**Product**
A 5-inch FPV quadcopter that carries a small payload for structural inspection.

**Who needs it**
An inspection contractor flies a fleet, carries out its own repairs and pays for every crash. It wants cheap spares and quick field repairs.

**Performance**
- Payload 0.2 kg, secure in 7 g manoeuvres and protected from knocks
- Hover with payload for 0.11 h at about 165 W
- 22.2 V supply; rotors at 30,000 rpm under load
- Full thrust at least four times the loaded weight
- Forward camera, adjustable from level to 25° up
- Control and video over 1 km, line of sight

**Size and mass**
- Fits a 330 × 330 × 125 mm transport space with propellers on
- At most 750 g with battery, without payload

**Use and repair**
- Flies outdoors in air up to 40 °C; lands on rough, damp ground
- Battery changed in one minute without tools
- Broken arm replaced in 20 minutes with hand tools, without opening the electronics

**Must fit our stock**
- Battery: six lithium polymer cells, 1.05 Ah, 75 × 37 × 28 mm, 185 g, XT60 plug
- Motors: 2207 size, four M3 screws on a 16 mm circle, M5 shaft
- Boards: 30.5 × 30.5 mm pattern, M3
- Camera: 19 mm wide, M2 side holes
- Video transmitter: 20 × 20 mm pattern, M2
- Payload plug: four-pin M5, carrying 5 V and serial data

**Volume and cost**
- 200 a year
- Build cost up to €700, with tooling spread over the first year

# The design

**What the flight asks of the rotors**

I expect about 0.68 kg ready to fly, so 0.88 kg with payload. Each rotor then holds up 2.2 N. A 129 mm disc needs 18 W of ideal power for that, or 71 W for four. At an assumed 41% overall efficiency, hover takes 173 W. Using 80% of the 23.3 Wh pack gives 6.5 minutes, just short of the 6.6 asked, so every gram counts. The arms, plates and deck must lose 28 g between them: 173 × (0.852/0.88)^1.5 = 165 W. What that costs in crash strength and heat flow has to be worked out.

The motor gives 5.1 mN m/A: 0.075 N m lasting at 15 A and 0.18 N m at its 35 A peak. Hover needs about 0.03 N m. At 30,000 rpm the peak torque is 565 W at the shaft, or roughly 14 to 15 N of thrust. I size the structure for 16.5 N per rotor. At 1,855 rpm/V, 30,000 rpm takes 16.2 V, which leaves 6 V for resistance and battery sag. Two 4 × 9 × 4 mm bearings carry each shaft, and a clip takes the propeller's pull.

**Fitting a body between four blades**

The boards and their standoffs need a housing 74 × 58 mm over its corners. On a square X with motors 154 mm apart, those corners would stand about 5 mm from the blades. I stretch the X to 170 mm lengthwise, which gives 10.5 mm and makes room for the camera pod. The swept outline becomes 299 × 283 mm.

The pack could lie on top under the payload, but then every battery change would disturb the payload. It goes in the belly instead, and the payload goes on the roof. The two masses lie on opposite sides of the rotor plane, and the payload stays off the ground.

**An arm that comes out alone**

A one-piece X has fewer joints, but one bent arm scraps the frame. I use four identical arms, 12 × 5 mm, clamped between two plates. A key between the plates has a socket for each root, so two screws hold an arm. Both are reached from below through holes in the battery bay, and the arm draws out through a notch in the housing.

At 16.5 N the weakest section is at the standoff hole: 16.5 × 83 / (8.8 × 5²/6) = 37 MPa. The free 79 mm bends about 0.3 mm.

Carbon laminate would save about 43% of the arms' 81 g. I choose 7075-T6 aluminium because it takes threads directly and carries heat out to the propellers' air. The price is mass, and arms that bend at about 210 N on the motor. The plates and deck are 6061-T6, soft enough for clinch nuts and studs.

**Getting heat out of a closed housing**

The speed controller loses an estimated 9 W at 60 A. A fan would add a part that fails in dust. Two gap pads, each 23 × 11 × 5 mm, lead the heat to the upper plate and the arms. The drop across them is 9 × 0.005 / (6 × 506 × 10⁻⁶) = 15 K. The 4 W video transmitter hangs under the aluminium deck on a thin pad, and its heat goes down the four standoffs. Slots let air through the housing.

**A battery changed by hand**

A strap under the belly is simpler, but it would lie on the ground at each landing. The pack is strapped into a tray that slides in from behind. A latch on each side bites 1.0 mm. Pinching its tip through 3.3 mm moves the barb about 1.8 mm, so it clears. Foam in the bay's nose presses the tray back on its barbs. I reckon a hard landing at 30 g, which pulls about 60 N on pack and tray.

**Holding the payload without loading its cover**

At 7 g the payload pulls 0.2 × 9.81 × 7 = 14 N. Hung in the cover, the payload would feel every knock on it. Instead a strap closes round the payload and a bridge in the roof, 38 mm long and 3.4 mm thick. A 30 N cinch presses the payload down with 60 N; at a friction of 0.5 on the silicone pads, that resists 30 N sideways. The cover is then only a shell. An M5 socket in the deck supplies 5 V and data.

**A camera that tilts inside its pod**

The camera turns on its two M2 side screws, from level to 30°. At 7 g its 7 g mass makes at most 0.48 N × 13 mm = 6 N mm. With 20 N on each cheek pad, a friction of 0.2 and a mean radius of 2.5 mm, the pads hold about 20 N mm. The two front faces of the camera's room in the pod are the stops.

**Leads, plugs and antennas**

Motor leads run along the arms under covers. The XT60 sits beside the rear right arm, in a holder screwed under it that also keeps the pack's leads below the blades. The flight controller's four JST sockets have 8, 6, 5 and 4 ways, so no two leads can be swapped. Both antennas stand upright on nylon masts outside the housing, above the frame's metal and in the gaps between the propellers. Inside the housing the metal deck and boards would shade them.

**Making 200 a year for €700**

If moulds for the four largest plastic pieces cost €8,000 each, they would add €160 to every craft in the first year. I print them instead. Sintered PA12 suits the housing, bay, tray and small holders, since it needs no supports and its latches can flex. The payload cover is filament-printed ASA, which stands sunlight. Flat metal pieces are routed from plate, which needs no dies; their inside corners are rounded for the cutter. The arms' threads and the key's dowel holes are finished in a jig. One arm pattern serves all four corners. Motors, camera, radios, connectors and fasteners are bought.

**Building and opening it**

The key, plates and arms go together first, then standoffs, motors and bay. The speed controller follows with its leads soldered on, then the lead covers, plug holder and flight controller. The deck brings both radios with their antennas plugged in. Its signal leads are mated through the open sides, and the camera's lead just before the housing goes on. The housing passes over the antenna leads through slits, and the masts are screwed on outside. The payload cover, battery and propellers come last.

To change an arm, take out the tray, the motor's four screws, the lead cover and the arm's two screws. The rear right arm first gives up the plug holder.

**Check against the brief**

- Payload 0.2 kg at 7 g, protected from knocks: the strap holds by the friction sum; both to be tested. Protection is missed: a 0.2 kg payload fits under the cover only if it is about as dense as solid metal.
- Hover 0.11 h at 165 W: narrowly missed by estimate, with 6.5 minutes and 173 W; to be tested once the frame is lighter.
- 22.2 V: met, 6 × 3.7 V. 30,000 rpm: to be tested, at full load in bursts of up to 2 s. Once the current is cut back to 60 A, about 30,000 × (60/140)^(1/3) = 22,600 rpm is left.
- Thrust four times weight: about 58 N against 8.6 N by estimate, in bursts of up to 2 s; to be tested. Once the current is cut back to 60 A, about 58 × (60/140)^(2/3) = 33 N is left, or 3.8 times: a miss, unless the loaded craft comes down to 0.84 kg. Question to the buyer: how long must full thrust and 30,000 rpm last? That speed beyond 2 s asks a larger plug and motors.
- Camera to 25°: met, 0 to 30°.
- Range 1 km: to be tested. A metal payload will shade the antennas in some directions; the link budget must allow for that, or the masts must grow, for which the transport height leaves 21 mm.
- Transport space: met, 299 × 283 × 113 mm in 330 × 330 × 125 mm; to be checked again with the new cover.
- Mass 750 g: the design mass is 650 g and the sum of pieces about 680 g; met on paper, to be weighed.
- Air at 40 °C: not shown. The rise from the arms to the air has to be worked out, then tested. Thinner air adds about 4% to hover power, which asks another 23 g off the frame.
- Rough, damp ground: the belly is flat and drains, but the motors and vents are not sealed against rain. To be tested, once the boards are lacquered, which the model lacks.
- Battery in one minute and arm in 20 minutes: to be tested.
- Stock interfaces: met. The tray holds the 75 × 37 × 28 mm pack with 0.8 mm at each side, and the fittings for motor (16 mm, M3), boards (30.5 mm, M3), camera (19 mm, M2), transmitter (20 mm, M2) and payload plug (M5, four pins) are drawn to size.
- €700: not costed; a priced parts list is due before release. Printing, routing and the single arm pattern serve it.

Weak spots, all still open:
- The covered payload room is only about 35 × 38 × 26 mm, so a full 0.2 kg must average nearly 6 g/cm³. The transport height allows 12 mm more, which still asks 4 g/cm³, so the cover and the roof that takes its screws must be laid out again round the real payload, and the frame must lose what this adds, on top of the 51 g that hover and hot air ask. Question to the buyer: how large is it?
- Bursts reach 140 A through a 60 A connector. Held long, they could melt it, so the flight controller must cut the current back to 60 A after 2 s; as drawn it only warns the pilot. At an assumed 0.5 mΩ and 2 g of brass in each pair of contacts, one burst warms them by 140² × 0.0005 × 2 / (2 × 0.38) = 26 K if no heat escapes. Bursts in quick succession add up, so the bench has to show whether 2 s is short enough.
- A new motor must be soldered or spliced; plugs in its leads would need higher lead covers.
- Lifting the housing means removing the payload cover and both masts, and cutting a cable tie. The buyer has to say whether that is quick enough in the field.

To do next; the model that follows has none of this yet, and all three hold up its release:
1. Set up the current limit and try it on the bench, with bursts in quick succession.
2. Get the payload's size and redraw the cover and the roof under it.
3. Lighten the frame.

design.py (build123d, millimetres) builds the pieces and their assembly, and ends with product, the parts list, where each made piece names the folder of its shop programs. Its other words: bodies: what moves as one, the first standing still; joins: how the copies of a body hold; joints: a tree, each at 0 in the pose drawn; holds_by: the pair that keeps a setting, or hand, or load; flexible: thin and springy; stops: copies that meet at the end of a range; cables: drawn only; order: each copy with the way it comes from, and how far; show: about six seconds of the product at work; in_place: wound, tied or threaded where it sits; carries: the load of its use; yearly: how many are made in a year; spec: the ratings, loads, sizes and flows of such a product; turn: leaves its place by turning; drives: what moves each axis; tools: tool points with their payload; balances: it walks, flies, swims or balances. Part 1 of 3:

FILE: design.py
"""5-inch FPV payload quadcopter. X is forward, Y left, Z up; it rests on its belly at z = 0."""
import math

from build123d import *


# ---------------------------------------------------------------- frame
ROOT_X = 8  # the arms' axes run at 45 degrees from (+-ROOT_X, 0): a slightly stretched X
MOTOR_Y = 77
MOTOR_X = ROOT_X + MOTOR_Y
ARM_ANGLE = 45
ARM_LENGTH = MOTOR_Y * math.sqrt(2)
ARM_Z, ARM_T, ARM_W = 37, 5, 12
ARM_TOP = ARM_Z + ARM_T
ARM_EDGE = 0.4  # chamfer round the top, which also leads the root in between the plates
ROOT_NOSE, ROOT_SCREW_AT = 2, 13  # the mitred root is no wider than the arm, so that it draws out through the housing
PAD_R, PAD_NECK, PAD_BLEND = 11, 20, 2.5
PAD_LOBES = [(0, 9.5, 4.5), (55, 7.5, 5), (-55, 7.5, 5), (125, 7.5, 5), (-125, 7.5, 5)]  # angle, distance, radius
PAD_BORE = 8  # clears the shaft's clip
PLATE_T, UPPER_T = 2.5, 2  # lower plate and deck, which take countersunk heads; upper plate
LOWER_Z, UPPER_Z = ARM_Z - PLATE_T, ARM_TOP
UPPER_TOP = UPPER_Z + UPPER_T
PLATE_EAR, PLATE_NOSE, PLATE_WAIST, PLATE_BLEND = 4.5, 28, 18, 3
STACK = 30.5  # standard flight stack pattern, 30.5 x 30.5, M3
POST_X, POST_Y, POST_AF, POST_H = 26, 18, 5, 25  # hexagon standoffs on the arms' axes
DECK_Z = UPPER_TOP + POST_H
DECK_TOP = DECK_Z + PLATE_T
DECK_HALF_W, DECK_EAR, DECK_NOTCH = 22.8, 4, 4.5
KEY_OUTLINE, KEY_X, KEY_BAR_Y = [(26, 4), (10, 15)], 10, 2  # spacer between the plates, with a socket for each arm's root
KEY_PLAY, KEY_CORNER, KEY_BORE, KEY_SCREW_X, KEY_PIN_Y = 0.1, 2.5, 10, 22.5, 9.5
PIN_D, PIN_L, PIN_PRESS, PIN_PLAY = 3, 8, 0.02, 0.1  # ISO 2338 dowels, tight in the key and free in both plates
M2_CLEAR, M25_CLEAR, M3_CLEAR, PRESS_NUT_HOLE = 2.4, 2.9, 3.2, 4.2
M3_SUNK, SUNK_HEAD = 3.4, {2: 4.48, 3: 6.72}  # hole under a countersink; heads to ISO 10642
STUD_D, STUD_L = 3, 25  # flush-head clinch studs carry the boards, clear of the arms' screws
PRESS_NUT_D, PRESS_NUT_H, PRESS_NUT_SHANK = 6.3, 1.5, 0.9
CORNERS = [(1, 1), (1, -1), (-1, -1), (-1, 1)]  # front left, front right, rear right, rear left
STACK_HOLES = [(sx * STACK / 2, sy * STACK / 2) for sx, sy in CORNERS]
ROOT_HOLES = [(sx * (ROOT_X + ROOT_SCREW_AT / math.sqrt(2)), sy * ROOT_SCREW_AT / math.sqrt(2)) for sx, sy in CORNERS]
POSTS = [(sx * POST_X, sy * POST_Y) for sx, sy in CORNERS]
KEY_SCREWS, KEY_PINS = [(KEY_SCREW_X, 0), (-KEY_SCREW_X, 0)], [(0, KEY_PIN_Y), (0, -KEY_PIN_Y)]

# ---------------------------------------------------------------- lead covers on the arms
COVER_FROM, COVER_TO, COVER_W, COVER_H, COVER_WALL = 34.5, 93, 11, 3, 1
COVER_MOUTH, COVER_RAMP, COVER_MOUTH_H = 2.5, 4, 4.6
TAPE_W, TAPE_T, TAPE_AT = 7, 0.4, (44.5, 84)

# ---------------------------------------------------------------- motor, 2207 outrunner
MOTOR_D, MOTOR_SEAT, MOTOR_STUD, MOTOR_PCD = 29, 19.1, 13.5, 16  # mount: 4 x M3 on a 16 circle; propeller: M5
BASE_D, BASE_T, TUBE_D, TUBE_TOP = 23, 2.5, 10.6, 14.5
BEARING_D, BEARING_BORE, BEARING_W = 9, 4, 4  # 684
BEARING_Z = (2, TUBE_TOP - BEARING_W)
STATOR_D, STATOR_H, STATOR_Z, TEETH, TOOTH_W, YOKE_D, SHOE = 22, 7, 6, 12, 1.6, 12.6, 0.7
COIL_OVER = 1.6
AIR_GAP, MAGNET_T, MAGNETS, MAGNET_ARC, FLUX_T = 0.25, 1.8, 14, 21, 0.9
MAGNET_R = STATOR_D / 2 + AIR_GAP
FLUX_R = MAGNET_R + MAGNET_T
BELL_Z, BELL_RIM, BELL_HUB_D, BELL_SKIN, SPOKES, SPOKE_W = 3.5, 14, 11, 1.3, 6, 1.5
SHAFT_D, SHIM_T, CLIP_T, CLIP_GROOVE = 5, 0.2, 0.6, 3.2

# ---------------------------------------------------------------- propeller, 5.1 x 4.3 x 3
HUB_D, HUB_H, HUB_BORE, BLADES = 13, 6.5, 5.1, 3
# radius, leading edge, chord in plan, blade angle, thickness, height of mid-chord
BLADE = [(4.5, 3.8, 7.4, 30, 2.4, 3.3), (10, 6.6, 10.8, 29, 1.8, 3.3), (17, 8.6, 13.6, 29, 1.4, 3.2), (26, 8.6, 13.6, 28, 1.2, 3),
         (38, 6.8, 11.2, 24, 1, 2.5), (50, 4.4, 8.2, 20, 0.9, 1.9), (60, 2.4, 5.6, 17, 0.7, 1.3), (63.2, 1.3, 4.1, 16, 0.6, 1.1), (64.5, 0, 2, 16, 0.4, 0.9)]
CAMBER = 0.05
PROP_PHASE = [1, -105, 3, -117]
NUT_FLANGE, NUT_AF, NUT_H = 11.4, 8, 6.8

# ---------------------------------------------------------------- upper housing and camera pod
WALL = 1.8
HALF_L, HALF_W, CORNER = 37, 29, 10  # over the four corner lobes
WAIST_Y, WAIST_X, FRONT_X, FRONT_Y = 25.5, 18, 31.5, 8
REAR_X, REAR_Y = 34, 10
HOUSING_TOP, ROOF_T, LEDGE_H, LEDGE_BLEND = 74, 1.6, 3.5, 5
ARM_NOTCH_W, ARM_NOTCH_TOP = 13, 46.4
POD_BOTTOM, POD_TOP, POD_CHIN_X, POD_NOSE_X, POD_NOSE_Z, POD_BROW_X = 49, 73.5, 51, 62.5, 56, 56
POD_ROOT_Y, POD_NOSE_Y, POD_CHAMFER, POD_ROOM_R, POD_CHEEK_Y = 12.4, 10.4, 1.2, 10.6, 11
POD_SEAM_X, POD_SEAM_W, POD_SEAM_Y, POD_SLOT_X, POD_SLOT = 35.5, 1, 11.5, 41.5, (13, 3)  # seam at the root, and a slot in each cheek
BEZEL_W, BEZEL_H, BEZEL_T, BEZEL_R, BEZEL_SCREW_Y, BEZEL_SCREW_UP = 19.6, 19.6, 2.2, 5, 7.5, 1
BEZEL_WINDOW, BEZEL_FLARE = (17, 10.6), 0.3  # the lens stands in it at every tilt, and so it is taller than on a craft with one tilt
TAPPER_D, TAPPER_L, TAPPER_PILOT = 2.2, 6.5, 1.7  # tapping screws of the bezel and the masts
PIVOT_X, PIVOT_Z, PIVOT_SEAT_D = 47.5, 61.5, 4.4  # ahead of the cheeks' slots and close behind the lens, which keeps its sweep short
TILT, TILT_MAX, TILT_RELIEF = 10, 30, 1.5  # camera angle as it stands, and at its upper stop; the stops lean away so far, and meet only its edges
# 19 mm micro camera with M2 side holes and an M8 lens; the glass stands level with the bezel or just ahead of it, between the screws' heads
CAMERA_W, CAMERA_L, LENS_D, LENS_NECK_D, LENS_HEAD, LENS_REACH, LENS_PLAY = 19, 8, 10, 8, 3.5, 13, 0.25
GLASS_D, GLASS_RISE, GLASS_RIM_D, GLASS_RIM_T = 7.6, 0.7, 8.6, 0.8
CAMERA_PAD_D, CAMERA_PAD_H = 7, 0.2  # the cheeks bear on the camera by these pads, and flex to its width
POWER_NOTCH_Y, POWER_ROOM = (-16, -2), 1.2  # the room over the leads takes 4.5 mm wire
TIE_AT, TIE_HEADING, TIE_W, TIE_T, TONGUE_T = (-40, -12.5), 205, 2.5, 1, 3  # strain relief of the power leads
VENT_W, VENT_L, RAM_Y, REAR_VENT_Y, SIDE_VENT_X, SIDE_VENT_L = 2.4, 9, 16.5, -8, 13, 16
HOUSING_SCREWS, HOUSING_SEAT_D = [(sx * 11.5, sy * 18) for sx, sy in CORNERS], 9.2  # into the deck

# ---------------------------------------------------------------- antennas: upright, outside the payload's room, in the gaps between the propellers
ANTENNA_D, ANTENNA_L, COAX_D = 3, 28, 1.1
MAST_Z, MAST_PAD_T = 67.5, 3  # height at which the leads leave the housing; the pads on its walls
MAST_SEATS = [((-REAR_X - MAST_PAD_T, 10), 180), ((0, WAIST_Y + MAST_PAD_T), 90)]  # place and heading: video at the rear, control on the left
MAST_D, MAST_REACH, MAST_RISE, MAST_BEND, MAST_SOCKET, MAST_PLAY, MAST_SLIT = 6, 18.5, 14, 7, 6, 0.2, 1.5
FOOT_W, FOOT_H, FOOT_T, FOOT_SCREW_Y, SPIGOT_D, SPIGOT_L, SPIGOT_PLAY = 18, 8, 2.2, 6.5, 5, 1.5, 0.4

# ---------------------------------------------------------------- payload case
CASE_TOP, CASE_DROP, CASE_WALL = 113, 1.6, 1.6  # the front block is lower than the rear one
CASE_L, CASE_W, CASE_CORNER, CASE_WAIST_X, CASE_FRONT_X = 35, 28.5, 9, 15.5, 29.5
CASE_SEAM = 0.7  # step at which each pillar leaves the waist
CHANNEL_X, CHANNEL_DEEP, NOTCH_Z, NOTCH_Y = 12.5, 3, 106.5, 21
STRAP_W, STRAP_T, WINDOW_AT, LEAD_HOLE_AT, LEAD_HOLE_D = 10, 2, (3, -13), (-7.5, -9), 7.5
SADDLE_X, SADDLE_Y, SADDLE_H = 8, (-8, 19), (0.4, 1.8)  # it rises toward the left
GROOVE_TOP_W, GROOVE_W, GROOVE_LIP, CASE_BLEND = 11, 7.4, 1.6, 0.8
CASE_SCREW_X, CASE_LUG = 25, 3
RIB_Y, RIB_L, RIB_H = 23.6, 26, 1.5  # the housing's ribs that locate the case
STRAP_WIDE, STRAP_THICK, STRAP_SLOT = 10, 1, 11  # hook-and-loop straps of payload and pack
# the payload's strap goes down through two slots and round the roof itself, which is a thick bridge there, on two rails between the housing's screws
BRIDGE_L, BRIDGE_T, BRIDGE_RAIL, BRIDGE_SLOT_W, STRAP_WAY = 38, 3.4, 2.5, 2.2, 1.4
BRIDGE_Z = DECK_TOP + STRAP_WAY + BRIDGE_T / 2
GRIP_L, GRIP_W, GRIP_T, GRIP_X = 28, 8, 3, 12  # non-slip pads under the payload
OUTLET_AT, OUTLET_D, OUTLET_FLANGE, OUTLET_AF, OUTLET_BELOW, OUTLET_ABOVE, OUTLET_ROOM = (-20.5, -11.5), 5, 7, 7, 7.5, 4.5, 0.6  # M5 panel socket for the payload

# ---------------------------------------------------------------- battery bay, tray and pack
BAY_TOP, BAY_FLOOR, BAY_REAR, BAY_REAR_CUT = ARM_Z - 0.4, 1.6, 33, 5
BAY_TOE_X, BAY_TOE_H = 50, 2
BAY_SCREWS = [(sx * 9, sy * 23.8) for sx, sy in CORNERS]
PACK_L, PACK_W, PACK_H = 75, 37, 28  # a pack is longer than the payload case, and lies under the frame
PACK_ROOM = 0.8  # at each side and at the front; above it the pack has 2.7 to swell, between its strap and the lower plate
TRAY_WALL, TRAY_SIDE, TRAY_END, TRAY_FLOOR, TRAY_FRONT = 1.2, 3, 2, 1.2, 38.5  # the sides are thick up to the latches' top
TRAY_PLAY, TRAY_HEAD_ROOM, TRAY_STOP, TRAY_NOSE, MOUTH = 0.3, 0.4, 0.6, 5, 1  # nose and mouth are the lead-ins
TRAY_INNER = PACK_W / 2 + PACK_ROOM
TRAY_REAR, TRAY_TOP = TRAY_FRONT - 2 * TRAY_END - PACK_ROOM - PACK_L, LOWER_Z - TRAY_HEAD_ROOM
PACK_REAR, PACK_Z = TRAY_REAR + TRAY_END, BAY_FLOOR + TRAY_FLOOR
BAY_Y, BAY_WIDE_Y = TRAY_INNER + TRAY_WALL + TRAY_PLAY, TRAY_INNER + TRAY_SIDE + TRAY_PLAY
# a latch in each side of the tray: both are pinched at once to free it, and a pull on the tray draws them deeper into their catches
LATCH_ROOT, LATCH_Z, LATCH_SLIT, LATCH_TIP_T, LATCH_TRAVEL = -2, (7, 25), 1, 2.2, 3.3
CATCH_X, CATCH_Y, LATCH_BITE, LATCH_RAMP, GUARD_T = -29, 24, 1, 8, 1.6
SCALLOP_X, SCALLOP_W, SCALLOP_Z = 20, 20, 20  # fingers take the pack out here
PAD_W, PAD_H, PAD_T, PAD_FITTED = 30, 9, 6, 4.2  # foam in the bay's nose, which presses the tray back on its barbs
DRIVER_HOLE = 7.5  # passes a screw's head
LEAD_NOTCH_Y, LEAD_NOTCH_Z, STRAP_NOTCH_Z = (-15.5, -7.5), 6, PACK_Z + PACK_H - 4
BAY_ROOF_X = 31.2  # the rear bridge begins here, clear of the lower plate
BALANCE_AT, BALANCE_RISE, BALANCE_WAYS, BALANCE_PITCH = (-69, -16, 20.5), 20, 7, 2.5  # JST XH plug on the balance lead

# ---------------------------------------------------------------- electronics
BOARD_T, GROMMET_D, GROMMET_HOLE, GROMMET_LIP = 1.6, 6, 4, 2.5
GROMMET_H = BOARD_T + 2 * GROMMET_LIP
SPACER_T = 2.5  # keeps the speed controller 2.5 above the tips of the arms' screws
STACK_Z = UPPER_TOP + SPACER_T
ESC_Z, FC_Z = STACK_Z + GROMMET_LIP, STACK_Z + GROMMET_H + GROMMET_LIP
ESC_X, ESC_Y, ESC_TAB_X, ESC_TAB_Y, FC_HALF, BOARD_R = 21, 21, 31.4, 13, 19, 2
PHASE_X, PHASE_Y, PHASE_HOLE = (2, 6, 10), 19.2, 1.2  # motor lead holes
BATTERY_PADS, BATTERY_HOLE = [(-27.5, -9.5), (-27.5, -3.5)], 2.8  # plus, minus; each lead lies flat on its pad, with its bare end bent into the hole
POWER_D = 4  # 12 AWG silicone wire
POWER_Z = ESC_Z + BOARD_T + POWER_D / 2
BULK_AT, BULK_D, BULK_H = (-24.9, 6.2), 10, 12.5
COOL_PAD_L, COOL_PAD_W, COOL_PAD_Y = 23, 11, 12  # gap pads from the switches to the upper plate, and so to the arms in the propellers' air
SH_DEPTH, SH_H, SH_PLUG_OUT, SH_SET_BACK = 4.25, 2.9, 2, 0.8  # JST SH side entry, 1 mm pitch
# ways, middle of the mouth, way it faces; each lead has a count of ways of its own, so that no two can be swapped
SOCKETS = {"esc": (8, (ESC_X - SH_SET_BACK, 4.5, ESC_Z + BOARD_T), 0), "fc": (8, (FC_HALF - SH_SET_BACK, 4.5, FC_Z + BOARD_T), 0),
           "receiver": (4, (FC_HALF - SH_SET_BACK, -6.5, FC_Z + BOARD_T), 0), "video": (6, (SH_SET_BACK - FC_HALF, -5, FC_Z + BOARD_T), 180),
           "payload": (5, (7, SH_SET_BACK - FC_HALF, FC_Z + BOARD_T), 270)}
WAYS = {name: ways for name, (ways, at, turn) in SOCKETS.items()}
OUTLET_PINS = 4  # on the payload plug's first ways; its last way is empty
USB_W, USB_H, USB_L, USB_MOUTH_Y = 8.94, 3.26, 7.35, FC_HALF + 0.6  # USB type C receptacle
USB_Z = FC_Z + BOARD_T + USB_H / 2
BOOT_AT, BOOT_Z = (-9.4, 16.5), FC_Z + BOARD_T + 0.7  # side-pushed boot button
VTX_W, VTX_H, VTX_PATTERN, VTX_BOSS = 26, 5.5, 20, 1  # 20 x 20 pattern, M2
VTX_HOLES = [(sx * VTX_PATTERN / 2, sy * VTX_PATTERN / 2) for sx, sy in CORNERS]
VTX_PAD_L, VTX_PAD_W, VTX_PAD_T = 24, 15, 1.2  # gap pad from the transmitter to the deck, and so down the standoffs to the arms
RX_AT, RX_L, RX_W, RX_H, RX_TAPE = (21, -8.5), 10, 10, 3.4, 1
VTX_BOTTOM, RX_BOTTOM = DECK_Z - VTX_BOSS - VTX_H, DECK_Z - RX_TAPE - RX_H
UFL_D, UFL_H, UFL_PLUG_D, UFL_PLUG_H = 2, 1.2, 2.8, 2  # U.FL coaxial socket and plug
UFL_SOCKETS = [(-7.5, 11.3, VTX_BOTTOM), (RX_AT[0], RX_AT[1] - 2.5, RX_BOTTOM)]  # video, control
CAMERA_PORT, PORT_W, PORT_H, PORT_DEPTH, PORT_OUT = (VTX_W / 2, 1.5, 66.2), 7, 1.2, 3, 2.5  # micro-coaxial plug of the camera's lead

# ---------------------------------------------------------------- power plug, in its holder behind the rear right arm
XT60_W, XT60_H, XT60_L, XT60_NOSE, XT60_PITCH = 15.6, 8.2, 16, 7.5, 7.2
COLLAR_L, COLLAR_T = 4.5, 0.8  # the plug's sheath
PLUG_AT, PLUG_DIP = (70, -18, 4), 20  # along, across and above the arm's underside
HOLDER_SCREWS, HOLDER_EDGE, HOLDER_SEAT, HOLDER_HEEL, HOLDER_WALL, HOLDER_PLAY, PLUG_TIE_AT = (62, 74), 6, 3.5, 2.5, 1.5, 0.15, 13
BEAM_Z, BEAM_END, BEAM_KNEE = -8, 78, (66, -29)  # the beam under the cradle: its underside, its edge beside the tie, and where it turns toward the clip
# the pack's leads are pressed up into two short slots, which keep them under the blades and stand clear of the tray's way
PACK_LEAD_D, CLIP_AT, CLIP_Y, CLIP_L, CLIP_GAP, CLIP_ROOF = 3, 85, (-44.5, -40), 5, 2.5, 5
CLIP_Z = BEAM_Z - PACK_LEAD_D / 2 - 0.2

TIE = Location((*TIE_AT, POWER_Z + POWER_ROOM), (0, 0, TIE_HEADING))
CRADLE = Location(PLUG_AT, (0, PLUG_DIP, 0))
POD_FACE = Plane(((POD_NOSE_X + POD_BROW_X) / 2, 0, (POD_NOSE_Z + POD_TOP) / 2), (0, 1, 0), (POD_TOP - POD_NOSE_Z, 0, POD_NOSE_X - POD_BROW_X))
BEZEL_SEAT, BEZEL_SCREWS = POD_FACE.offset(-BEZEL_T), [(BEZEL_SCREW_Y, BEZEL_SCREW_UP), (-BEZEL_SCREW_Y, BEZEL_SCREW_UP)]
MASTS = [Location((*at, MAST_Z), (0, 0, heading)) for at, heading in MAST_SEATS]
FOOT_SCREWS = [(FOOT_SCREW_Y, 0), (-FOOT_SCREW_Y, 0)]
UP = (Align.CENTER, Align.CENTER, Align.MIN)
DOWN = (Align.CENTER, Align.CENTER, Align.MAX)


def both_sides(half):
    """A closed outline from its left half, which runs from front to rear."""
    return half + [(x, -y) for x, y in reversed(half)]


def four_quarters(quarter):
    """A closed outline from its front left quarter, which runs from the front to the side."""
    return both_sides(quarter + [(-x, y) for x, y in reversed(quarter)])


def on_arm(x, y):
    """A point of the front left corner, as (along, across) its arm."""
    p = Vector(x - ROOT_X, y).rotate(Axis.Z, -ARM_ANGLE)
    return p.X, p.Y


def arm_place(sx, sy, z=ARM_Z):
    return Location((sx * ROOT_X, 0, z), (0, 0, sy * (90 - sx * ARM_ANGLE)))


def near(shapes, points, within=0.01):
    return [s for s in shapes if any(math.dist((s.center().X, s.center().Y), p) < within for p in points)]


def slab(x0, x1, y0, y1, z0, z1):
    return Solid.make_box(abs(x1 - x0), abs(y1 - y0), z1 - z0, Plane((min(x0, x1), min(y0, y1), z0)))


# ================================================================ frame
ROOT_POINT = on_arm(KEY_X, KEY_BAR_Y)[0]  # where the root's two mitres would meet


def make_arm():
    neck, shoulder = (ARM_LENGTH - PAD_NECK, ARM_W / 2), (ROOT_POINT + ARM_W / 2, ARM_W / 2)
    with BuildPart() as arm:
        with BuildSketch() as outline:
            Polygon(*both_sides([(ARM_LENGTH, PAD_R - 3), neck, shoulder, (ROOT_POINT + ROOT_NOSE, ROOT_NOSE)]), align=None)
            with Locations((ARM_LENGTH, 0)):
                Circle(PAD_R)
                for angle, distance, radius in PAD_LOBES:
                    with PolarLocations(distance, 1, angle):
                        Circle(radius)
            fillet(near(outline.vertices(), both_sides([neck])), 10)
            fillet([v for v in outline.vertices() if v.X < ROOT_SCREW_AT], KEY_CORNER + 0.5)
            offset(amount=PAD_BLEND)  # out and back: blends the lobes into the pad
            offset(amount=-PAD_BLEND)
        extrude(amount=ARM_T)
        chamfer(arm.faces().sort_by(Axis.Z)[-1].edges(), ARM_EDGE)
        with Locations(on_arm(*ROOT_HOLES[0]), on_arm(*POSTS[0])):
            Hole(M3_CLEAR / 2)
        with Locations(*[(u, 0) for u in HOLDER_SCREWS]):
            Hole(1.5)  # M3, for the plug holder; any arm fits at any corner
        with Locations((ARM_LENGTH, 0)):
            Hole(PAD_BORE / 2)
            with PolarLocations(MOTOR_PCD / 2, 4, 45):
                Hole(M3_CLEAR / 2)
    return arm.part


def clamp_outline(side):
    """Outline of a clamp plate: an ear round each standoff, and between them the given side."""
    ear = PLATE_EAR * math.tan(math.radians(22.5))
    with BuildSketch() as outline:
        Polygon(*four_quarters([(PLATE_NOSE, POST_Y - 7), (POST_X + PLATE_EAR, POST_Y - PLATE_EAR), (POST_X + PLATE_EAR, POST_Y + ear),
                                (POST_X + ear, POST_Y + PLATE_EAR), (POST_X - ear, POST_Y + PLATE_EAR), *side]), align=None)
        fillet(outline.vertices(), PLATE_BLEND)
    return outline.sketch


def make_lower_plate():
    """Fitted with its countersinks down: its smooth face is the battery bay's roof."""
    x, y = BAY_SCREWS[0]
    with BuildPart() as plate:
        extrude(clamp_outline([(x + 7, POST_Y + 2), (x + 3, y + 3)]), amount=PLATE_T)
        with Locations(*[(*at, PLATE_T) for at in ROOT_HOLES + POSTS + KEY_SCREWS]):
            CounterSinkHole(M3_SUNK / 2, SUNK_HEAD[3] / 2, counter_sink_angle=90)
        with Locations(*KEY_PINS):
            Hole((PIN_D + PIN_PLAY) / 2)
        with Locations(*BAY_SCREWS):
            Hole(M25_CLEAR / 2)
        Hole(KEY_BORE / 2)
    return plate.part


def make_upper_plate():
    with BuildPart() as plate:
        extrude(clamp_outline([(STACK / 2 + 4, POST_Y + 2), (STACK / 2 - 3, POST_Y + 2), (STACK / 2 - 7, PLATE_WAIST)]), amount=UPPER_T)
        with Locations(*ROOT_HOLES, *KEY_SCREWS):
            Hole(PRESS_NUT_HOLE / 2)
        with Locations(*STACK_HOLES):
            Hole(STUD_D / 2)
        with Locations(*POSTS):
            Hole(M3_CLEAR / 2)
        with Locations(*KEY_PINS):
            Hole((PIN_D + PIN_PLAY) / 2)
        Hole(KEY_BORE / 2)
    return plate.part


def make_deck():
    """Carries all that is wired to the flight controller, and spreads the transmitter's heat."""
    end = POST_X + DECK_EAR
    with BuildPart() as deck:
        with BuildSketch() as outline:
            Polygon(*four_quarters([(CASE_SCREW_X - 5, DECK_NOTCH), (end - 3, DECK_NOTCH), (end, POST_Y - 3), (end, DECK_HALF_W - 2.5), (end - 2.5, DECK_HALF_W)]), align=None)
            fillet(outline.vertices(), KEY_CORNER)
        extrude(amount=PLATE_T)
        for places, hole, d in ((POSTS, M3_SUNK, 3), (VTX_HOLES, M2_CLEAR, 2)):
            with Locations(*[(*at, PLATE_T) for at in places]):
                CounterSinkHole(hole / 2, SUNK_HEAD[d] / 2, counter_sink_angle=90)
        with Locations(*HOUSING_SCREWS):
            Hole(PRESS_NUT_HOLE / 2)
        with Locations(OUTLET_AT):
            Hole(OUTLET_D / 2 + 0.1)
    return deck.part


def make_arm_key():
    """Cut from the arms' own plate."""
    point, half = ROOT_POINT - KEY_PLAY * math.sqrt(2), ARM_W / 2 + KEY_PLAY
    with BuildSketch() as socket:
        Polygon((POST_X, half), (point + half, half), (point, 0), (point + half, -half), (POST_X, -half), align=None)
        fillet(socket.vertices(), KEY_CORNER)
    with BuildPart() as key:
        with BuildSketch():
            Polygon(*four_quarters(KEY_OUTLINE), align=None)
            with Locations(*[arm_place(sx, sy, 0) for sx, sy in CORNERS]):
                add(socket.sketch, mode=Mode.SUBTRACT)
            offset(amount=-1)  # in and back: rounds the sockets' mouths, as a lead-in
            offset(amount=1)
        extrude(amount=ARM_T)
        Hole(KEY_BORE / 2)
        with Locations(*KEY_SCREWS):
            Hole(M3_CLEAR / 2)
        with Locations(*KEY_PINS):
            Hole((PIN_D - PIN_PRESS) / 2)
    return key.part


def make_antenna_mast():
    """Points along X from its foot. It is slit from end to end: the lead is laid in from above, and its plug passes through nothing."""
    with BuildLine(Plane.XZ) as spine:
        FilletPolyline((0, 0), (MAST_REACH, 0), (MAST_REACH, MAST_RISE), radius=MAST_BEND)
    with BuildPart() as mast:
        with BuildSketch(Plane.YZ):
            Circle(MAST_D / 2)
        sweep(path=spine.line)
        chamfer(mast.faces().sort_by(Axis.Z)[-1].edges(), 0.3)
        with BuildSketch(Plane.YZ):
            RectangleRounded(FOOT_W, FOOT_H, 2.5)
            with Locations(*FOOT_SCREWS):
                Circle(M2_CLEAR / 2, mode=Mode.SUBTRACT)
        extrude(amount=FOOT_T)
        fillet([e for e in mast.faces().filter_by(Plane.YZ).sort_by(Axis.X)[-1].edges().filter_by(GeomType.CIRCLE) if e.radius > MAST_D / 2 - 0.1], 0.9)
        with BuildSketch(Plane.YZ):
            Circle(SPIGOT_D / 2)
        extrude(amount=-SPIGOT_L)
        chamfer(mast.faces().sort_by(Axis.X)[0].edges(), 0.3)
        with Locations((MAST_REACH, 0, MAST_RISE)):
            CounterSinkHole((ANTENNA_D + MAST_PLAY) / 2, (ANTENNA_D + MAST_PLAY) / 2 + 0.3, MAST_SOCKET, 90)
        with BuildSketch(Plane.XZ) as slit:
            with Locations((MAST_REACH + MAST_SLIT / 2, -MAST_SLIT / 2)):
                Rectangle(2 * MAST_REACH, 2 * MAST_RISE, align=(Align.MAX, Align.MIN))
            fillet(slit.vertices(), MAST_BEND + MAST_SLIT / 2)
        extrude(amount=MAST_SLIT / 2, both=True, mode=Mode.SUBTRACT)
    return mast.part


def make_plug_holder():
    """In its arm's coordinates: a wedge under the arm, and from it a deep beam that carries the plug's cradle and ends in a clip for the pack's leads."""
    start, end, side, heel = HOLDER_SCREWS[0] - HOLDER_EDGE, HOLDER_SCREWS[1] + HOLDER_EDGE, -ARM_W / 2 - HOLDER_PLAY, ARM_W / 2 - ARM_EDGE
    half, floor, length = XT60_W / 2 + HOLDER_PLAY, -XT60_H / 2, XT60_L - 0.5
    clip_edge, lip = PACK_LEAD_D / 2 + HOLDER_WALL, side - HOLDER_WALL - 1
    clip_end, outer, inner = CLIP_AT + CLIP_L, CLIP_Y[0] - clip_edge, CLIP_Y[1] + clip_edge
    with BuildPart() as holder:
        with BuildSketch(Plane.YZ.offset(start)):
            Polygon((heel, 0), (lip, 0), (outer, BEAM_Z + CLIP_ROOF), (outer, BEAM_Z), (side, BEAM_Z), (heel, -HOLDER_HEEL), align=None)
        extrude(amount=clip_end - start)
        with BuildSketch() as plan:
            Polygon((end, heel), (start, heel), (start, lip), BEAM_KNEE, (CLIP_AT - 4, outer), (clip_end, outer), (clip_end, inner), (BEAM_END, BEAM_KNEE[1] - 2), (BEAM_END, lip), (end, side), align=None)
            fillet(plan.vertices().filter_by(lambda v: v.X < clip_end - 0.1), 2)
        extrude(amount=BEAM_Z, mode=Mode.INTERSECT)
        add(slab(start + 1, BEAM_END, lip, side, 0, ARM_T - 1))  # lies against the arm's side
        add(slab(CLIP_AT, clip_end, outer, inner, CLIP_Z - PACK_LEAD_D, BEAM_Z))
        with Locations(CRADLE):
            add(slab(-HOLDER_WALL, length, -half - HOLDER_WALL, half + HOLDER_WALL, floor - HOLDER_WALL, 0))
            add(slab(-HOLDER_WALL, COLLAR_L + HOLDER_WALL, -half - COLLAR_T - HOLDER_WALL, half + HOLDER_WALL, floor - COLLAR_T - HOLDER_WALL, 0))
            add(slab(0, length, -half, half, floor, XT60_H), mode=Mode.SUBTRACT)
            add(slab(-HOLDER_PLAY, COLLAR_L + HOLDER_PLAY, -half - COLLAR_T, half + COLLAR_T, floor - COLLAR_T - HOLDER_PLAY, XT60_H), mode=Mode.SUBTRACT)  # takes the collar, and so the push and pull of plugging
            add(slab(-2 * HOLDER_WALL, 0, -half + HOLDER_WALL, half - HOLDER_WALL, -POWER_D / 2 - 0.5, XT60_H), mode=Mode.SUBTRACT)
        with BuildSketch(Plane.YZ.offset(clip_end)):
            with Locations(*[(y, CLIP_Z) for y in CLIP_Y]):
                Circle(PACK_LEAD_D / 2)
                Polygon((CLIP_GAP / 2, 0), (-CLIP_GAP / 2, 0), (-CLIP_GAP / 2, -2), (-PACK_LEAD_D / 2, -PACK_LEAD_D), (PACK_LEAD_D / 2, -PACK_LEAD_D), (CLIP_GAP / 2, -2), align=None)
        extrude(amount=-CLIP_L, mode=Mode.SUBTRACT)
        with Locations(*[Location((u, 0, BEAM_Z), (180, 0, 0)) for u in HOLDER_SCREWS]):
            CounterBoreHole(M3_SUNK / 2, 3.1, -BEAM_Z - HOLDER_SEAT, -BEAM_Z)
    return holder.part


def cover_section(width, height, radius):
    with BuildSketch() as section:
        Rectangle(width, height, align=(Align.CENTER, Align.MIN))
        fillet(section.vertices().group_by(Axis.Y)[-1], radius)
    return section.sketch


def make_lead_cover():
    with BuildPart() as cover:
        for inset, mode in ((0, Mode.ADD), (COVER_WALL, Mode.SUBTRACT)):
            stations = [(COVER_FROM, COVER_MOUTH_H), (COVER_FROM + COVER_MOUTH, COVER_MOUTH_H), (COVER_FROM + COVER_MOUTH + COVER_RAMP, COVER_H), (COVER_TO, COVER_H)]
            loft([Plane.YZ.offset(x) * cover_section(COVER_W - 2 * inset, h - inset, 1.6 - inset) for x, h in stations], ruled=True, mode=mode)
    return cover.part


def make_tape_band():
    with BuildPart() as tape:
        with BuildSketch(Plane.YZ) as section:
            Polygon(*[(s * y, z) for s, way in ((1, 1), (-1, -1)) for y, z in [(ARM_W / 2, 0), (ARM_W / 2, ARM_T), (COVER_W / 2, ARM_T + COVER_H - 1), (COVER_W / 2 - 1, ARM_T + COVER_H)][::way]], align=None)
            inside = section.face()
            offset(amount=TAPE_T)
            add(inside, mode=Mode.SUBTRACT)
        extrude(amount=TAPE_W / 2, both=True)
    return tape.part


# ================================================================ housings
def housing_plan(inset=0.0):
    """A waisted box with a lobe over each arm."""
    lobe = [(HALF_L, HALF_W - CORNER), (HALF_L - CORNER, HALF_W)]
    hollows = both_sides([(FRONT_X, FRONT_Y), (WAIST_X, WAIST_Y), (-WAIST_X, WAIST_Y), (-REAR_X, REAR_Y)])
    with BuildSketch() as plan:
        Polygon(*both_sides([hollows[0], *lobe, *hollows[1:3], *[(-x, y) for x, y in reversed(lobe)], hollows[3]]), align=None)
        fillet(near(plan.vertices(), four_quarters(lobe)), WALL + 0.4)
        fillet(near(plan.vertices(), hollows), 12)
        if inset:
            offset(amount=-inset)
    return plan.sketch


def ledge(inset=0.0):
    """The slope from the waist out to the battery bay's flat sides; outside it blends into the waist."""
    half_l, half_w = HALF_L - CORNER - inset, HALF_W - inset * 1.1
    rise = LEDGE_H + (1 if inset else 0.1)
    side = [(half_w, ARM_Z), (half_w - rise, ARM_Z + rise), (half_w - rise, ARM_Z + rise + LEDGE_H)]
    with BuildPart() as wedge:
        with BuildSketch(Plane.YZ) as section:
            Polygon(*side, *[(-y, z) for y, z in reversed(side)], align=None)
            if not inset:
                fillet(section.vertices().group_by(Axis.Y)[1], LEDGE_BLEND)
        extrude(amount=half_l - 1, both=True)
    return wedge.part


def pod():
    root = FRONT_X - 1
    with BuildPart() as hood:
        with BuildSketch(Plane.XZ):
            Polygon((root, POD_BOTTOM), (POD_CHIN_X, POD_BOTTOM), (POD_NOSE_X, POD_NOSE_Z), (POD_BROW_X, POD_TOP), (root, POD_TOP), align=None)
        extrude(amount=POD_ROOT_Y, both=True)
        with BuildSketch():
            Polygon(*both_sides([(POD_NOSE_X, POD_NOSE_Y), (root, POD_ROOT_Y)]), align=None)
        extrude(amount=POD_TOP, mode=Mode.INTERSECT)
        split(bisect_by=BEZEL_SEAT, keep=Keep.BOTTOM)
        front = hood.faces().sort_by(Axis.X)[-1]
        chamfer([e for e in front.edges() if abs(e.center().Y) > 1], POD_CHAMFER)
        fillet([e for e in hood.edges() if e.center().X > root + 1], 0.9)
    return hood.part


def make_lens_bezel():
    with BuildPart() as bezel:
        with BuildSketch():
            RectangleRounded(BEZEL_W, BEZEL_H, BEZEL_R)
            SlotOverall(*BEZEL_WINDOW, rotation=90, mode=Mode.SUBTRACT)
        extrude(amount=BEZEL_T)
        chamfer(bezel.faces().sort_by(Axis.Z)[-1].inner_wires()[0].edges(), BEZEL_FLARE)
        fillet(bezel.faces().sort_by(Axis.Z)[-1].outer_wire().edges(), 0.4)
        with Locations(*BEZEL_SCREWS):
            Hole(M2_CLEAR / 2)
    return bezel.part


def lens_slot(radius, low, high):
    """What a lens barrel of that radius sweeps between two tilts."""
    reach = 2 * LENS_REACH
    with BuildPart() as slot:
        for tilt in (low, high):
            with Locations(Location((PIVOT_X, 0, PIVOT_Z), (0, 90 - tilt, 0))):
                Cylinder(radius, reach, align=UP)
        with BuildSketch(Plane.XZ):
            Polygon((PIVOT_X, PIVOT_Z), *[(PIVOT_X + reach * math.cos(math.radians(t)), PIVOT_Z + reach * math.sin(math.radians(t))) for t in (low, high)], align=None)
        extrude(amount=radius - 0.1, both=True)
    return slot.part

def make_upper_housing():
    ceiling = HOUSING_TOP - ROOF_T
    stop = Vector(CAMERA_L / 2, CAMERA_W / 2).rotate(Axis.Z, -TILT_RELIEF).X  # from the pivot to each stop
    with BuildPart() as housing:
        extrude(Plane.XY.offset(ARM_Z) * housing_plan(), amount=HOUSING_TOP - ARM_Z)
        chamfer(housing.faces().sort_by(Axis.Z)[-1].edges(), 0.5)
        add([ledge(), pod()])
        extrude(Plane.XY.offset(ARM_Z) * housing_plan(WALL), amount=ceiling - ARM_Z, mode=Mode.SUBTRACT)
        add(ledge(WALL), mode=Mode.SUBTRACT)
        # camera room, whose two front faces are the tilt stops; the lens's slot, and pilot holes for the bezel
        with BuildSketch(Plane.XZ):
            with Locations((PIVOT_X, PIVOT_Z)):
                for tilt in (TILT_RELIEF, TILT_MAX - TILT_RELIEF):
                    with PolarLocations(stop, 1, tilt):
                        Rectangle(2 * POD_ROOM_R, 3 * POD_ROOM_R, align=(Align.MAX, Align.CENTER))
                Circle(POD_ROOM_R, mode=Mode.INTERSECT)
                Rectangle(PIVOT_X - FRONT_X + 2 * WALL, 2 * POD_ROOM_R, align=(Align.MAX, Align.CENTER))
        extrude(amount=CAMERA_W / 2 + CAMERA_PAD_H, both=True, mode=Mode.SUBTRACT)
        for side in (1, -1):
            with Locations(Location((PIVOT_X, side * CAMERA_W / 2, PIVOT_Z), (-side * 90, 0, 0))):
                Cone(CAMERA_PAD_D / 2, CAMERA_PAD_D / 2 + 1, CAMERA_PAD_H, align=UP)
        add(lens_slot(LENS_D / 2 + LENS_PLAY, 0, TILT_MAX), mode=Mode.SUBTRACT)
        with BuildSketch(BEZEL_SEAT):
            with Locations(*BEZEL_SCREWS):
                Circle(TAPPER_PILOT / 2)
        extrude(amount=-TAPPER_L, mode=Mode.SUBTRACT)
        # each cheek: the seat of the camera's screw, the slot behind it, and the seam at the root
        for side in (1, -1):
            with BuildSketch(Plane((PIVOT_X, side * POD_CHEEK_Y, PIVOT_Z), (0, 0, 1), (0, side, 0))):
                Circle(PIVOT_SEAT_D / 2)
            extrude(amount=3, mode=Mode.SUBTRACT)
            with BuildSketch(Plane((POD_SLOT_X, side * POD_CHEEK_Y, PIVOT_Z), (0, 0, 1), (0, side, 0))):
                SlotOverall(*POD_SLOT)
            extrude(amount=3, mode=Mode.SUBTRACT)
            add(slab(POD_SEAM_X, POD_SEAM_X + POD_SEAM_W, side * POD_SEAM_Y, side * POD_ROOT_Y, POD_BOTTOM, POD_TOP), mode=Mode.SUBTRACT)
        with Locations(Location((PIVOT_X, 0, PIVOT_Z), (90, 0, 0))):
            Cylinder(M2_CLEAR / 2, 2 * POD_ROOT_Y, mode=Mode.SUBTRACT)
        # notches for the arms and their leads
        for sx, sy in CORNERS:
            with Locations(arm_place(sx, sy) * Pos(COVER_FROM - 8, 0, -1)):
                Box(12, ARM_NOTCH_W, ARM_NOTCH_TOP - ARM_Z + 1, align=(Align.MIN, Align.CENTER, Align.MIN), mode=Mode.SUBTRACT)
        # seats on the deck, a hole for the payload's socket, inserts for the case
        with Locations(*[(*at, DECK_TOP) for at in HOUSING_SCREWS]):
            Cylinder(HOUSING_SEAT_D / 2, ceiling - DECK_TOP, align=UP)
        with Locations(*[(*at, HOUSING_TOP) for at in HOUSING_SCREWS]):
            CounterSinkHole(M3_SUNK / 2, SUNK_HEAD[3] / 2, HOUSING_TOP - DECK_TOP, 90)
        with Locations((*OUTLET_AT, HOUSING_TOP)):
            Hole(OUTLET_FLANGE / 2 + OUTLET_ROOM, HOUSING_TOP - DECK_TOP)
        with Locations((CASE_SCREW_X, 0, HOUSING_TOP), (-CASE_SCREW_X, 0, HOUSING_TOP)):
            Cylinder(4, 4, align=DOWN)
            Hole(2, 4)
        with Locations((0, RIB_Y - WALL / 2, HOUSING_TOP), (0, WALL / 2 - RIB_Y, HOUSING_TOP)):
            Box(RIB_L, WALL, RIB_H, align=UP)
        chamfer(housing.edges().group_by(Axis.Z)[-1], 0.5)
        # bridge for the payload's strap, with round ends, and the strap's way round it; round slot ends keep the corners from cracking
        with Locations((0, 0, DECK_TOP)):
            Box(STRAP_SLOT + 2 * BRIDGE_RAIL, 2 * RIB_Y - 1, STRAP_WAY + BRIDGE_T, align=UP)
        with BuildSketch(Plane.YZ):
            with Locations((0, BRIDGE_Z)):
                Rectangle(BRIDGE_L + 2 * BRIDGE_SLOT_W, BRIDGE_T + 2 * STRAP_WAY)
                SlotOverall(BRIDGE_L, BRIDGE_T, mode=Mode.SUBTRACT)
        extrude(amount=STRAP_SLOT / 2, both=True, mode=Mode.SUBTRACT)
        with Locations((0, 0, BRIDGE_Z)), GridLocations(STRAP_SLOT, BRIDGE_L + BRIDGE_SLOT_W - 0.2, 2, 2):
            Cylinder(BRIDGE_SLOT_W / 2 + 0.2, BRIDGE_T + 2 * STRAP_WAY, mode=Mode.SUBTRACT)
        # notch for the power leads, and cooling air out at the rear
        with BuildSketch(Plane.YZ.offset(-HALF_L - 1)) as rear:
            with Locations((POWER_NOTCH_Y[0], ARM_Z)):
                Rectangle(POWER_NOTCH_Y[1] - POWER_NOTCH_Y[0], POWER_Z + POWER_D / 2 + POWER_ROOM - ARM_Z, align=(Align.MIN, Align.MIN))
            fillet(rear.vertices().group_by(Axis.Z)[-1], 1)
            with Locations((REAR_VENT_Y, ceiling - 7)), GridLocations(2 * VENT_W, 0, 3, 1):
                SlotOverall(VENT_L, VENT_W, rotation=90)
        extrude(amount=HALF_L - REAR_X + WALL + 2, mode=Mode.SUBTRACT)
        # tongue to which the leads are tied; its raised end keeps the tie on
        with BuildPart():
            with Locations(TIE * Pos(TIE_W / 2 + 2, 0, POWER_D / 2)):
                Box(14, 2 * POWER_D, TONGUE_T, align=(Align.MAX, Align.CENTER, Align.MIN))
                Box(1.5, 2 * POWER_D, TONGUE_T + TIE_T, align=(Align.MAX, Align.CENTER, Align.MIN))
            extrude(Plane.XY.offset(ARM_Z) * housing_plan(WALL), amount=ceiling - ARM_Z, mode=Mode.SUBTRACT)
        # cooling air in, under the pod and beside it
        with BuildSketch(Plane.YZ.offset(FRONT_X - WALL - 1)):
            with Locations((0, ARM_Z + 6.5)), GridLocations(2 * VENT_W, 0, 4, 1):
                SlotOverall(VENT_L, VENT_W, rotation=90)
            with Locations((RAM_Y, PIVOT_Z - 2)), GridLocations(0, VENT_L + 2, 1, 2):
                SlotOverall(VENT_L, 2 * VENT_W, rotation=90)
        extrude(amount=HALF_L - FRONT_X + WALL + 1, mode=Mode.SUBTRACT)
        # left side: USB plug, a pin for the boot button, and air to both boards
        with BuildSketch(Plane.XZ.offset(-WAIST_Y - 1)):
            with Locations((0, USB_Z)):
                RectangleRounded(13.4, 8, 2.5)  # takes a USB-C plug's overmould, 12.35 x 6.5
            with Locations((BOOT_AT[0], BOOT_Z)):
                Circle(1)
            with Locations((0, ESC_Z - 0.5)), GridLocations(2 * VENT_W, 0, 7, 1):
                SlotOverall(6.5, VENT_W, rotation=90)
            with Locations((0, VTX_BOTTOM)), GridLocations(2 * SIDE_VENT_X, 0, 2, 1):
                SlotOverall(SIDE_VENT_L, VENT_W, rotation=90)
        extrude(amount=WALL + 1.3, mode=Mode.SUBTRACT)
        # a pad for each mast, and from it a slit down to the rim: the housing goes on and off over the antennas' leads
        for mast in MASTS:
            seat = Plane(mast * Plane.YZ.location)
            with BuildSketch(seat):
                RectangleRounded(FOOT_W, FOOT_H + 1, 2.5)
            extrude(amount=-MAST_PAD_T - WALL)
            with BuildSketch(seat.offset(1)):
                Circle((SPIGOT_D + SPIGOT_PLAY) / 2)
                Rectangle(VENT_W, MAST_Z - ARM_Z, align=(Align.CENTER, Align.MAX))
                with Locations((0, ARM_Z - MAST_Z)):
                    RegularPolygon(VENT_W, 4)
                with Locations(*FOOT_SCREWS):
                    Circle(TAPPER_PILOT / 2)
            extrude(amount=-MAST_PAD_T - WALL - 1.5, mode=Mode.SUBTRACT)
    return housing.part


def make_battery_bay():
    shoulder = HALF_L - CORNER
    side = [(-BAY_REAR, 0), (BAY_TOE_X, 0), (BAY_TOE_X, BAY_TOE_H), (shoulder, BAY_TOP), (-BAY_REAR, BAY_TOP)]
    boss_x, cheek, nose = BAY_SCREWS[0][0], BAY_REAR_CUT + 1 - BAY_REAR, TRAY_FRONT + TRAY_STOP
    band_bottom, band_top, catch_room = LATCH_Z[0] - LATCH_SLIT / 2, LATCH_Z[1] + LATCH_SLIT / 2, CATCH_Y + LATCH_BITE + 0.4
    with BuildPart() as bay:
        with BuildSketch(Plane.XZ):
            Polygon(*side, align=None)
        extrude(amount=HALF_W, both=True)
        chamfer(bay.edges().filter_by(Axis.Z).group_by(Axis.X)[0], BAY_REAR_CUT)
        fillet([e for e in bay.edges() if abs(e.center().Y) > HALF_W - 0.1 and e.center().Z < BAY_TOP - 0.1], 0.9)
        # channel for the tray, which stops at the nose; a pocket there takes the foam
        add(slab(-BAY_REAR, nose, -BAY_Y, BAY_Y, BAY_FLOOR, BAY_TOP), mode=Mode.SUBTRACT)
        add(slab(-BAY_REAR, nose, -BAY_WIDE_Y, BAY_WIDE_Y, BAY_FLOOR, band_top), mode=Mode.SUBTRACT)
        add(slab(nose, TRAY_FRONT + PAD_FITTED, -PAD_W / 2 - 0.5, PAD_W / 2 + 0.5, BAY_FLOOR, BAY_TOP), mode=Mode.SUBTRACT)
        # the cheeks are hollow between their ribs
        slope = (BAY_TOE_X - shoulder) / (BAY_TOP - BAY_TOE_H)
        inside = lambda z: shoulder - 2.4 + (BAY_TOP - z) * slope
        with BuildSketch(Plane.XZ):
            Polygon((cheek, BAY_FLOOR), (inside(BAY_FLOOR), BAY_FLOOR), (inside(LOWER_Z), LOWER_Z), (cheek, LOWER_Z), align=None)
            with Locations((nose, 0)):
                Rectangle(BAY_TOE_X, BAY_TOP, align=(Align.MIN, Align.MIN), mode=Mode.SUBTRACT)
            with Locations((boss_x, 0), (-boss_x, 0)):
                Rectangle(WALL, BAY_TOP, align=(Align.CENTER, Align.MIN), mode=Mode.SUBTRACT)
            with Locations((boss_x, BAY_TOP), (-boss_x, BAY_TOP)):
                Rectangle(7, 9, align=(Align.CENTER, Align.MAX), mode=Mode.SUBTRACT)
        pocket = extrude(amount=HALF_W - WALL, both=True, mode=Mode.PRIVATE)
        add(pocket, mode=Mode.SUBTRACT)
        # ways for the latches, and the catches behind their barbs
        add(slab(-BAY_REAR, LATCH_ROOT, -CATCH_Y, CATCH_Y, band_bottom, band_top), mode=Mode.SUBTRACT)
        add(slab(CATCH_X, cheek, -catch_room, catch_room, band_bottom, band_top), mode=Mode.SUBTRACT)
        # a rear bridge, and a lead-in round the mouth
        add(slab(-BAY_REAR, -BAY_ROOF_X, -BAY_Y, BAY_Y, LOWER_Z, BAY_TOP))
        for half, top in ((BAY_Y, LOWER_Z), (BAY_WIDE_Y, band_top)):
            with BuildSketch(Plane.YZ.offset(-BAY_REAR)):
                with Locations((0, (BAY_FLOOR + top) / 2)):
                    Rectangle(2 * (half + MOUTH), top - BAY_FLOOR + 2 * MOUTH)
            extrude(amount=MOUTH, taper=45, mode=Mode.SUBTRACT)
        # seat of the lower plate
        with BuildSketch(Plane.XY.offset(LOWER_Z)):
            Polygon(*four_quarters([(POST_X + PLATE_EAR + 0.5, POST_Y + 2), (POST_X + 2.2, POST_Y + PLATE_EAR + 0.4), (boss_x + 9, POST_Y + PLATE_EAR + 0.4), (boss_x + 9, HALF_W - WALL)]), align=None)
        extrude(amount=PLATE_T, mode=Mode.SUBTRACT)
        with Locations(*[(x, y, LOWER_Z) for x, y in BAY_SCREWS]):
            Hole(1.75, 5.5)  # M2.5 inserts
        with Locations(*ROOT_HOLES, *POSTS, *KEY_SCREWS):
            Hole(DRIVER_HOLE / 2)  # with the tray out, the arms' screws come out this way; rain drains here
    return bay.part


def latch_plan(side):
    """A latch from its root back to the finger pad, with the barb and its ramp."""
    outer, tip = TRAY_INNER + TRAY_SIDE, PACK_W / 2 + LATCH_TRAVEL
    face = lambda x: (x, outer + (tip + LATCH_TIP_T - outer) * (x - LATCH_ROOT) / (TRAY_REAR - LATCH_ROOT))
    barb = CATCH_Y + LATCH_BITE
    points = [(LATCH_ROOT, TRAY_INNER), face(LATCH_ROOT), face(CATCH_X + LATCH_RAMP), (CATCH_X + 1, barb), (CATCH_X, barb), face(CATCH_X), face(TRAY_REAR + 1), (TRAY_REAR, tip + 1), (TRAY_REAR, tip)]
    with BuildSketch() as plan:
        Polygon(*[(x, side * y) for x, y in points][::side], align=None)
        with Locations(*[(x, side * (face(x)[1] - 0.3)) for x in (TRAY_REAR + 2.4, TRAY_REAR + 4.4, TRAY_REAR + 6.4)]):
            Circle(0.6)  # grip ribs
    return plan.sketch


def make_battery_tray():
    """In the craft's coordinates. Open on top and at its front notch, so that air passes over the pack."""
    low, high = LATCH_Z
    with BuildPart() as tray:
        for half, top in ((TRAY_INNER + TRAY_WALL, TRAY_TOP), (TRAY_INNER + TRAY_SIDE, high)):
            with BuildSketch(Plane.XY.offset(BAY_FLOOR)) as plan:
                Polygon(*both_sides([(TRAY_FRONT, TRAY_INNER), (TRAY_FRONT - TRAY_NOSE, half), (TRAY_REAR, half)]), align=None)
                fillet(plan.vertices(), 1.5)
            extrude(amount=top - BAY_FLOOR)
        with BuildSketch(Plane.XZ):  # the nose tapers above and below as well
            Polygon((TRAY_REAR, BAY_FLOOR), (TRAY_FRONT - TRAY_END, BAY_FLOOR), (TRAY_FRONT, PACK_Z), (TRAY_FRONT, TRAY_TOP - TRAY_END), (TRAY_FRONT - TRAY_NOSE, TRAY_TOP), (TRAY_REAR, TRAY_TOP), align=None)
        extrude(amount=HALF_W, both=True, mode=Mode.INTERSECT)
        with BuildSketch(Plane.XY.offset(PACK_Z)):
            with Locations((PACK_REAR, 0)):
                RectangleRounded(PACK_L + PACK_ROOM, 2 * TRAY_INNER, 1.5, align=(Align.MIN, Align.CENTER))
        extrude(amount=TRAY_TOP, mode=Mode.SUBTRACT)
        # latches, each between two guards; the rear wall's edge stops their travel
        for s in (1, -1):
            add(slab(TRAY_REAR, LATCH_ROOT, s * PACK_W / 2, s * HALF_W, low - LATCH_SLIT, high + LATCH_SLIT), mode=Mode.SUBTRACT)
            extrude(Plane.XY.offset(low) * latch_plan(s), amount=high - low)
            guard = [(TRAY_REAR + 0.5, TRAY_INNER), (-BAY_REAR - 1, TRAY_INNER), (-BAY_REAR - 1, CATCH_Y + 0.5), (TRAY_REAR + 3, CATCH_Y + 0.5), (TRAY_REAR + 0.5, TRAY_INNER + TRAY_SIDE)]
            with BuildSketch(Plane.XY.offset(low - LATCH_SLIT - GUARD_T), Plane.XY.offset(high + LATCH_SLIT)):
                Polygon(*[(x, s * y) for x, y in guard][::s], align=None)
            extrude(amount=GUARD_T)
        # way of the strap: under the pack, up the front in a groove, and over both end walls
        add(slab(TRAY_REAR, TRAY_FRONT, -STRAP_SLOT / 2, STRAP_SLOT / 2, 0, PACK_Z), mode=Mode.SUBTRACT)
        add(slab(TRAY_FRONT - STRAP_THICK, TRAY_FRONT, -STRAP_SLOT / 2, STRAP_SLOT / 2, 0, TRAY_TOP), mode=Mode.SUBTRACT)
        add(slab(TRAY_REAR, TRAY_FRONT, LEAD_NOTCH_Y[0], -LEAD_NOTCH_Y[0], STRAP_NOTCH_Z, TRAY_TOP), mode=Mode.SUBTRACT)
        with BuildSketch(Plane.YZ.offset(TRAY_REAR)):  # the pack's leads leave here
            with Locations((LEAD_NOTCH_Y[0], LEAD_NOTCH_Z)):
                RectangleRounded(LEAD_NOTCH_Y[1] - LEAD_NOTCH_Y[0], TRAY_TOP, 2, align=(Align.MIN, Align.MIN))
        extrude(amount=TRAY_END, mode=Mode.SUBTRACT)
        with BuildSketch(Plane.XZ):
            with Locations((SCALLOP_X, SCALLOP_Z)):
                RectangleRounded(SCALLOP_W, TRAY_TOP, 8, align=(Align.CENTER, Align.MIN))
        extrude(amount=HALF_W, both=True, mode=Mode.SUBTRACT)
    return tray.part


def case_plan(inset=0.0):
    pillar = [(CASE_L, CASE_W - CASE_CORNER), (CASE_L - CASE_CORNER, CASE_W)]
    with BuildSketch() as plan:
        Polygon(*four_quarters([(CASE_FRONT_X, GROOVE_TOP_W / 2 + 1), *pillar, (CASE_WAIST_X + CASE_SEAM, WAIST_Y + CASE_SEAM), (CASE_WAIST_X, WAIST_Y)]), align=None)
        fillet(near(plan.vertices(), four_quarters(pillar)), 4)
        if inset:
            offset(amount=-inset)
    return plan.sketch


def make_payload_case():
    """A hood, open below: the payload is strapped to the housing's roof, and has the room to itself."""
    top, notch = CASE_TOP - HOUSING_TOP, NOTCH_Z - HOUSING_TOP
    channel, groove_end = top - CHANNEL_DEEP, CASE_SCREW_X - GROOVE_W / 2
    with BuildPart() as case:
        for s, height in ((-1, top), (1, top - CASE_DROP)):
            with BuildPart():
                block = extrude(case_plan(), amount=height)
                fillet(block.faces().sort_by(Axis.Z)[-1].edges(), 2.4)
                add(slab(0, s * CASE_L, -CASE_W, CASE_W, 0, top), mode=Mode.INTERSECT)
        # channel across the top, with a saddle in it and a notch at each side
        with BuildSketch(Plane.XZ) as across:
            Polygon((CHANNEL_X + 3, top + 1), (-CHANNEL_X - 3, top + 1), (-CHANNEL_X - 3, top), (-CHANNEL_X, top), (-CHANNEL_X, channel),
                    (CHANNEL_X, channel), (CHANNEL_X, top - CASE_DROP), (CHANNEL_X + 3, top - CASE_DROP), align=None)
            fillet(near(across.vertices(), [(-CHANNEL_X, top), (CHANNEL_X, top - CASE_DROP)]), 1.2)
        extrude(amount=CASE_W, both=True, mode=Mode.SUBTRACT)
        with BuildSketch(Plane.YZ.offset(SADDLE_X)) as saddle:
            Polygon((SADDLE_Y[0] - 2, channel), (SADDLE_Y[1] + 1, channel), *[(y, channel + h) for y, h in zip(SADDLE_Y, SADDLE_H)][::-1], align=None)
            fillet(saddle.vertices().sort_by(Axis.Y)[-1], CASE_BLEND)
        extrude(amount=-SADDLE_X - CHANNEL_X - 1)
        with BuildSketch(Plane.XY.offset(notch)):
            with Locations((0, NOTCH_Y + 5), (0, -NOTCH_Y - 5)):
                RectangleRounded(2 * CHANNEL_X - 0.6, 10, 1.5)
        extrude(amount=top, mode=Mode.SUBTRACT)
        fillet([e for e in near(case.edges(), both_sides([(0, WAIST_Y)])) if e.center().Z > 0], CASE_BLEND)
        # the room inside, stepped under the top
        with BuildPart(mode=Mode.SUBTRACT):
            extrude(case_plan(CASE_WALL), amount=channel - CASE_WALL)
            for s in (1, -1):
                add(slab(-CHANNEL_X - CASE_WALL, CHANNEL_X + CASE_WALL, s * (NOTCH_Y - CASE_WALL), s * CASE_W, notch - CASE_WALL, top), mode=Mode.SUBTRACT)
                add(slab(s * (groove_end - CASE_WALL), s * CASE_L, -GROOVE_TOP_W / 2 - CASE_WALL, GROOVE_TOP_W / 2 + CASE_WALL, 0, top), mode=Mode.SUBTRACT)
        # strap slots in the notches; a window and a hole for the payload's leads
        with BuildSketch(Plane.XZ):
            with Locations((0, notch + STRAP_T / 2 - 0.1)):
                SlotOverall(STRAP_W, STRAP_T)
        extrude(amount=NOTCH_Y + 0.5, both=True, mode=Mode.SUBTRACT)
        with BuildSketch(Plane.XY.offset(notch)):
            with Locations(WINDOW_AT):
                SlotOverall(6, 2.5)
            with Locations(LEAD_HOLE_AT):
                Circle(LEAD_HOLE_D / 2)
        extrude(amount=top, mode=Mode.SUBTRACT)
        # a groove runs down each end to the rim, and leads the driver to a screw on a lug at its back
        for s in (1, -1):
            with BuildSketch(Plane.XY.offset(CASE_LUG)):
                SlotCenterPoint((s * CASE_L, 0), (s * CASE_SCREW_X, 0), GROOVE_W)
            extrude(amount=top, mode=Mode.SUBTRACT)
            with BuildSketch():
                Polygon(*both_sides([(s * CASE_L, GROOVE_W / 2 + GROOVE_LIP), (s * CASE_FRONT_X, GROOVE_W / 2 + GROOVE_LIP), (s * (CASE_FRONT_X - GROOVE_LIP), GROOVE_W / 2)])[::s], align=None)
            extrude(amount=top, mode=Mode.SUBTRACT)
            with BuildSketch(Plane.XY.offset(notch)):
                with Locations((s * (groove_end + 10), 0)):
                    RectangleRounded(20, GROOVE_TOP_W, 3)
            extrude(amount=top, mode=Mode.SUBTRACT)
        with Locations((CASE_SCREW_X, 0, CASE_LUG), (-CASE_SCREW_X, 0, CASE_LUG)):
            Cylinder(GROOVE_W / 2 + 0.3, CASE_LUG, align=DOWN)
            Hole(M3_SUNK / 2, CASE_LUG)
    return case.part


def make_battery_pad():
    with BuildPart() as pad:  # soft foam, squeezed 30% by the tray
        with BuildSketch():
            RectangleRounded(PAD_H, PAD_W, 2)
        extrude(amount=PAD_T)
    return pad.part
